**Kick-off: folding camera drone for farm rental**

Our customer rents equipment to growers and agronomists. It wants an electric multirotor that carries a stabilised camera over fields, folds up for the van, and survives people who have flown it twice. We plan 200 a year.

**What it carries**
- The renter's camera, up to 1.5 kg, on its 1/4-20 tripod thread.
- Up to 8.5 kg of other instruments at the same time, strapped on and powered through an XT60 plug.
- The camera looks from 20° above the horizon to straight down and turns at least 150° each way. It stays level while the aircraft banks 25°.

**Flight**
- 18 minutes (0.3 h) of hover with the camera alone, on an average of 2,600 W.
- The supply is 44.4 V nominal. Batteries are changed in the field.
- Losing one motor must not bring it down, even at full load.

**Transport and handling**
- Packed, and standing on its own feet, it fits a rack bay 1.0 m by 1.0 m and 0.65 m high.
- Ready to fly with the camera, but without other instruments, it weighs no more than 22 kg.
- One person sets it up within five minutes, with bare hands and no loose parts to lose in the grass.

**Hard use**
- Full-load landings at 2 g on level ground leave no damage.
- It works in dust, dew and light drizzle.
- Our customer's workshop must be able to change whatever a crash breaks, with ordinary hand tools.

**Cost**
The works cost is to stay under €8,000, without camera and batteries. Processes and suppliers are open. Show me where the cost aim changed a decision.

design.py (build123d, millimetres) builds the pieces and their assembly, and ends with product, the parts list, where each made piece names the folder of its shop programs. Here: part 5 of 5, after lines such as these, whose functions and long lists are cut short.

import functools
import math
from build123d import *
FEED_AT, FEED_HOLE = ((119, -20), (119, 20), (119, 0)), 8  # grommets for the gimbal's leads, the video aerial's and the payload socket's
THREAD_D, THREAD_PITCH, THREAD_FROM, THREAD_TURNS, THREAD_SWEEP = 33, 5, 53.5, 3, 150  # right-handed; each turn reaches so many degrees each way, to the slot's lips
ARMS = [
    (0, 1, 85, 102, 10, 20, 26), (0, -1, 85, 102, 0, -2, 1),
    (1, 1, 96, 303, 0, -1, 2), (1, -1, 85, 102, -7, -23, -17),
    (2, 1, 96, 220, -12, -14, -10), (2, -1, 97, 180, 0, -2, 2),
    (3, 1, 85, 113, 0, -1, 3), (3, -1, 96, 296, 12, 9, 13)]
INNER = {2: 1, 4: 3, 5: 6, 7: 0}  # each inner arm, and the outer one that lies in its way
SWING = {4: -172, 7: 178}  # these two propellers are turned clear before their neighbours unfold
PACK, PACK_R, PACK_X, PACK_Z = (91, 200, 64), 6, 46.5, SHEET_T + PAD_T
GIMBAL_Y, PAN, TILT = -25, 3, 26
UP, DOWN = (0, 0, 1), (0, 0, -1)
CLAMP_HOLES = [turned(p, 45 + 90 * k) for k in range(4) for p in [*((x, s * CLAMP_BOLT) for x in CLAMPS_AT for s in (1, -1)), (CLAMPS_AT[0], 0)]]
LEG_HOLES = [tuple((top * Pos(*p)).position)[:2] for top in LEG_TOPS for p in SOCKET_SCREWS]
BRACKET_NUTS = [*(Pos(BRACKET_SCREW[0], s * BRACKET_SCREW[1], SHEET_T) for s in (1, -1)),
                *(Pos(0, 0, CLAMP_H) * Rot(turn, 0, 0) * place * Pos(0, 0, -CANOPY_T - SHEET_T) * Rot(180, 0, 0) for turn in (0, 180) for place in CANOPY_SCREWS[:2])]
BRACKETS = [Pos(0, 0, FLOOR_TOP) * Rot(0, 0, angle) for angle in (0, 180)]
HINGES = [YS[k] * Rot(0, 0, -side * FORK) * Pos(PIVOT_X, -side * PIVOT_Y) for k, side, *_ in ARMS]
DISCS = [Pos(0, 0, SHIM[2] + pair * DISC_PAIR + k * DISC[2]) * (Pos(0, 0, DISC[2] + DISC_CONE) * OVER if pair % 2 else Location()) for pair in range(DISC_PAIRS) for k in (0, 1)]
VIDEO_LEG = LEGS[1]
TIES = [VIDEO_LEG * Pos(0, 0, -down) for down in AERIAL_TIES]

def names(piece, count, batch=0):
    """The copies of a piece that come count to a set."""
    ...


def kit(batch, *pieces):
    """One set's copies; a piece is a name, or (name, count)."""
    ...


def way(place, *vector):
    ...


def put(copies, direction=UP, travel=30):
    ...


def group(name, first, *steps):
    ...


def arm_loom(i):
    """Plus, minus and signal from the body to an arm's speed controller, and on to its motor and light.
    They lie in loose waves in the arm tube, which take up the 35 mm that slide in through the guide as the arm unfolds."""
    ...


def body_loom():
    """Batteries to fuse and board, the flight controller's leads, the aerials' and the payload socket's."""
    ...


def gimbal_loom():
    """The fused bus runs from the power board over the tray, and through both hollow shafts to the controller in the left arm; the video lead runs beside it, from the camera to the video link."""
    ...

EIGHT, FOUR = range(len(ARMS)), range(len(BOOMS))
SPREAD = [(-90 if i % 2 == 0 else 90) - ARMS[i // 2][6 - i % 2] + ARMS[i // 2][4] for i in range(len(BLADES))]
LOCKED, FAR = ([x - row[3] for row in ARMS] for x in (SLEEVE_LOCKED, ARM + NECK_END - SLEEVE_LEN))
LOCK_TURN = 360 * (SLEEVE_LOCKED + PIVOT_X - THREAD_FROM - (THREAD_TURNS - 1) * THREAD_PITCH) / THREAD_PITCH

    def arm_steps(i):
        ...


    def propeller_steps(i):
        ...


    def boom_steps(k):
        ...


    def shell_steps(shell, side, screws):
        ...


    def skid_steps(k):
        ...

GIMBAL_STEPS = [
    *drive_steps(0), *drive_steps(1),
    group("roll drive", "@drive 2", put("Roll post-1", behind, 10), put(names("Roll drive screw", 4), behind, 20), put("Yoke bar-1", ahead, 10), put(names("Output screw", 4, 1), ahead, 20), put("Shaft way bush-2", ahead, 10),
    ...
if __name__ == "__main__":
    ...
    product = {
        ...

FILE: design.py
        # 44.4 V: two 330 A packs in series over a 300 A fuse and a Hall sensor, through 300 A anti-spark plugs and 35 mm2 silicone leads (200 C, 300 A) to the power board's 350 A terminals.
        #   Hover takes 58 A as drawn and 100 A fully loaded. Full thrust takes 288 A, which this path and the board's planes bear for as long as the motors do.
        #   Each arm: a 40 A fuse on the power board, 14 AWG plus and minus (36 A peak) and a signal pair to its 40 A speed controller, which limits its own current, drives the motor's three phases and feeds the light.
        #   Its leads are drawn in from the pod one at a time, with their plugs on: a bullet plug on plus, a bullet socket on minus, and a 4 mm wide keyed plug on the signal pair.
        #   The speed controllers sense the windings, so the rotors have no encoder, and no brake.
        # 5 V, 2 A, twice: two converters on the power board, each with its own fuse, plug and cable, go to the flight controller's two diode-joined inputs.
        #   Either alone feeds it, and through it receiver, satellite puck, current sensor and arming button.
        #   The receiver's two aerials stand apart in the nose of the plastic canopy, ahead of the upper plate.
        #   Failsafe: on a lost link or a low battery the rotors keep running; the aircraft holds its place, flies home by satellite and lands, or lands where it is if it has no fix.
        #   Stop: the button, or the radio's guarded stop switch, has the separate output processor cut the pulses, and without pulses all eight speed controllers switch off; the plugs cut the supply.
        # 12 V, 1 A, from a third converter with its own fuse: video link with its aerial.
        #   Video: the camera's HDMI goes to the converter under it, and as SDI on one coaxial lead through the idler axle and both hollow shafts to the video link.
        # 44.4 V over a slow 5 A fuse and a two-pole plug of its own on the power board: the orange XT60 socket for a load on the tray (18 AWG).
        # 44.4 V over another slow 5 A fuse on the power board: the gimbal's bus (20 AWG supply, and CAN).
        #   The bus passes the pan and roll boards, each with its encoder and three 20 AWG phases (4.6 A, 13 A peak), to the gimbal controller,
        #   which drives the tilt motor, reads its encoder, works the camera, and gives 5 V to the motion sensor and the converter.
        "cables": [*(c for i in EIGHT for c in arm_loom(i)), *body_loom(), *gimbal_loom()],
        "order": [
            {"put": ["Lower plate-1"]}, put([*names("Grommet", len(FEED_AT) + 1), "Arming button-1", *names("Hold-down pad", 2)], DOWN, 25),
            *(group(f"bracket {k + 1}", f"Canopy bracket-{k + 1}", *(put(c, way(place * hole, *UP), 3) for c, hole in zip(names("Bracket nut", len(BRACKET_NUTS), k), BRACKET_NUTS))) for k, place in enumerate(BRACKETS)),
            put(["@bracket 1", "@bracket 2", "Main fuse-1", *names("Battery socket", 2), *names("Standoff", 4), *names("Board spacer", 4), "Receiver-1", *names("Control aerial", 2), "Video link-1", "Current sensor-1"], UP, 15),
            group("board", "Power board-1", put([*names("Power terminal", 2), *names("Arm socket", 8), *names("Return pin", 8), *names("Arm fuse", 8)], UP, 6)), put("@board", UP, 10),
            put(names("Deck post", 4), UP, 10), put([*names("Bracket screw", 4), *names("Socket screw", 4), *names("Fuse screw", 2), *names("Board screw", 4)], DOWN, 15),
            put(names("Cable lug", 2), UP, 10), put(names("Terminal screw", 2), UP, 12), put("Controller deck-1", UP, 10), put(names("Deck screw", 4), UP, 12), put("Controller pad-1", UP, 10), put("Flight controller-1", UP, 10),
            *(s for k in FOUR for s in boom_steps(k)), put([f"@boom {k + 1}" for k in FOUR], UP, 45), put(names("Leg pillar", 4), UP, 45), put("Upper plate-1", UP, 10),
            put([*names("Clamp bolt", len(CLAMP_HOLES)), *names("Standoff screw", 4)], UP, 60), put(names("Clamp nut", len(CLAMP_HOLES)), DOWN, 10),
            *shell_steps("Canopy skirt-1", DOWN, range(4, 8)), put(names("Leg socket", 4), DOWN, 15), put(names("Leg socket screw", len(LEG_HOLES)), UP, 60),
            group("cradle", "Battery cradle-1", put(names("Battery pad", 2), UP, 10), put("Stop pad-1", (0, 1, 0), 10)), put("@cradle", DOWN, 80), put(names("Cradle screw", 4), DOWN, 15),
            *skid_steps(0), *skid_steps(1),
            *(s for i in EIGHT for s in arm_steps(i)),
            *({"put": [f"@arm {i + 1}"], "path": [[3 * v for v in way(HINGES[i], 0, -ARMS[i][1], 0)], [150 * v for v in way(HINGES[i], 1, 0, 0)]]} for i in [*INNER, *INNER.values()]),
            put(names("Pivot shim", 8), UP, 5), put(names("Pivot pin", 8), UP, 45), put(names("Pivot shim", 8, 1), DOWN, 10),
            *(put(names("Pivot disc spring", 8, k), DOWN, 8) for k in range(len(DISCS))), put(names("Pivot washer", 8), DOWN, 5), put(names("Pivot screw", 8), DOWN, 15),
            put(kit(0, ("Arm plug", 8), ("Return socket", 8)), UP, 30),
            *GIMBAL_STEPS, {"put": ["@tray"], "path": [[0, 0, 13], [0, -420, 0]]}, put(names("Tray nut", 4), DOWN, 12),
            put("Aerial-1", way(VIDEO_LEG, 1, 0, 0), 10), {"put": names("Aerial tie", len(TIES)), "in_place": "tied"},
            put("Mast stem-1", UP, 10), put("Mast-1", UP, 10), put("Puck plate-1", UP, 10), put("Satellite puck-1", UP, 10),
            *(s for i in (1, 2, 4, 3, 6, 5, 7, 0) for s in propeller_steps(i)),  # the lower of two overlapping propellers goes on first
            put(names("Battery", 2), (0, 1, 0), PACK[1] + 60), put(names("Strap buckle", 2), (0, 1, 0), 10),
            *({"put": names(half, 2), "in_place": "threaded"} for half in ("Battery strap", "Buckle strap")), put(names("Battery plug", 2), DOWN, 15),
            *shell_steps("Canopy-1", UP, range(4))],
        "show": [
            {"move": {f"rotor {i + 1}": angle for i, angle in SWING.items()}, "seconds": 0.5},
            {"move": {f"fold {i + 1}": ARMS[i][2] for i in INNER.values()}, "seconds": 0.9},
            {"move": {**{f"fold {i + 1}": ARMS[i][2] for i in INNER}, **{f"rotor {i + 1}": math.copysign(360, angle) for i, angle in SWING.items()}}, "seconds": 0.9},
            {"move": {f"sleeve {i + 1}.slide": LOCKED[i] - THREAD_PITCH * LOCK_TURN / 360 for i in EIGHT}, "seconds": 0.4},
            {"move": {f"sleeve {i + 1}.{how}": value for i in EIGHT for how, value in (("slide", LOCKED[i]), ("turn", LOCK_TURN))}, "seconds": 0.5},
            {"move": {f"blade {i + 1}": angle for i, angle in enumerate(SPREAD)}, "seconds": 0.6},
            {"move": {**{f"rotor {i + 1}": -ARMS[i][1] * 1080 for i in EIGHT}, "pan": 70, "roll": 15, "tilt": TILT + 10}, "seconds": 1.4, "steady": True},
            {"move": {**{f"rotor {i + 1}": -ARMS[i][1] * 2520 for i in EIGHT}, "pan": -60, "roll": -10, "tilt": TILT - 75}, "seconds": 1.9, "steady": True}],
        "spec": {"grams": 17000, "volts": 44.4, "watts": 2600, "run_hours": 0.3, "mates": [["Camera-1", "1/4-20"]]}}
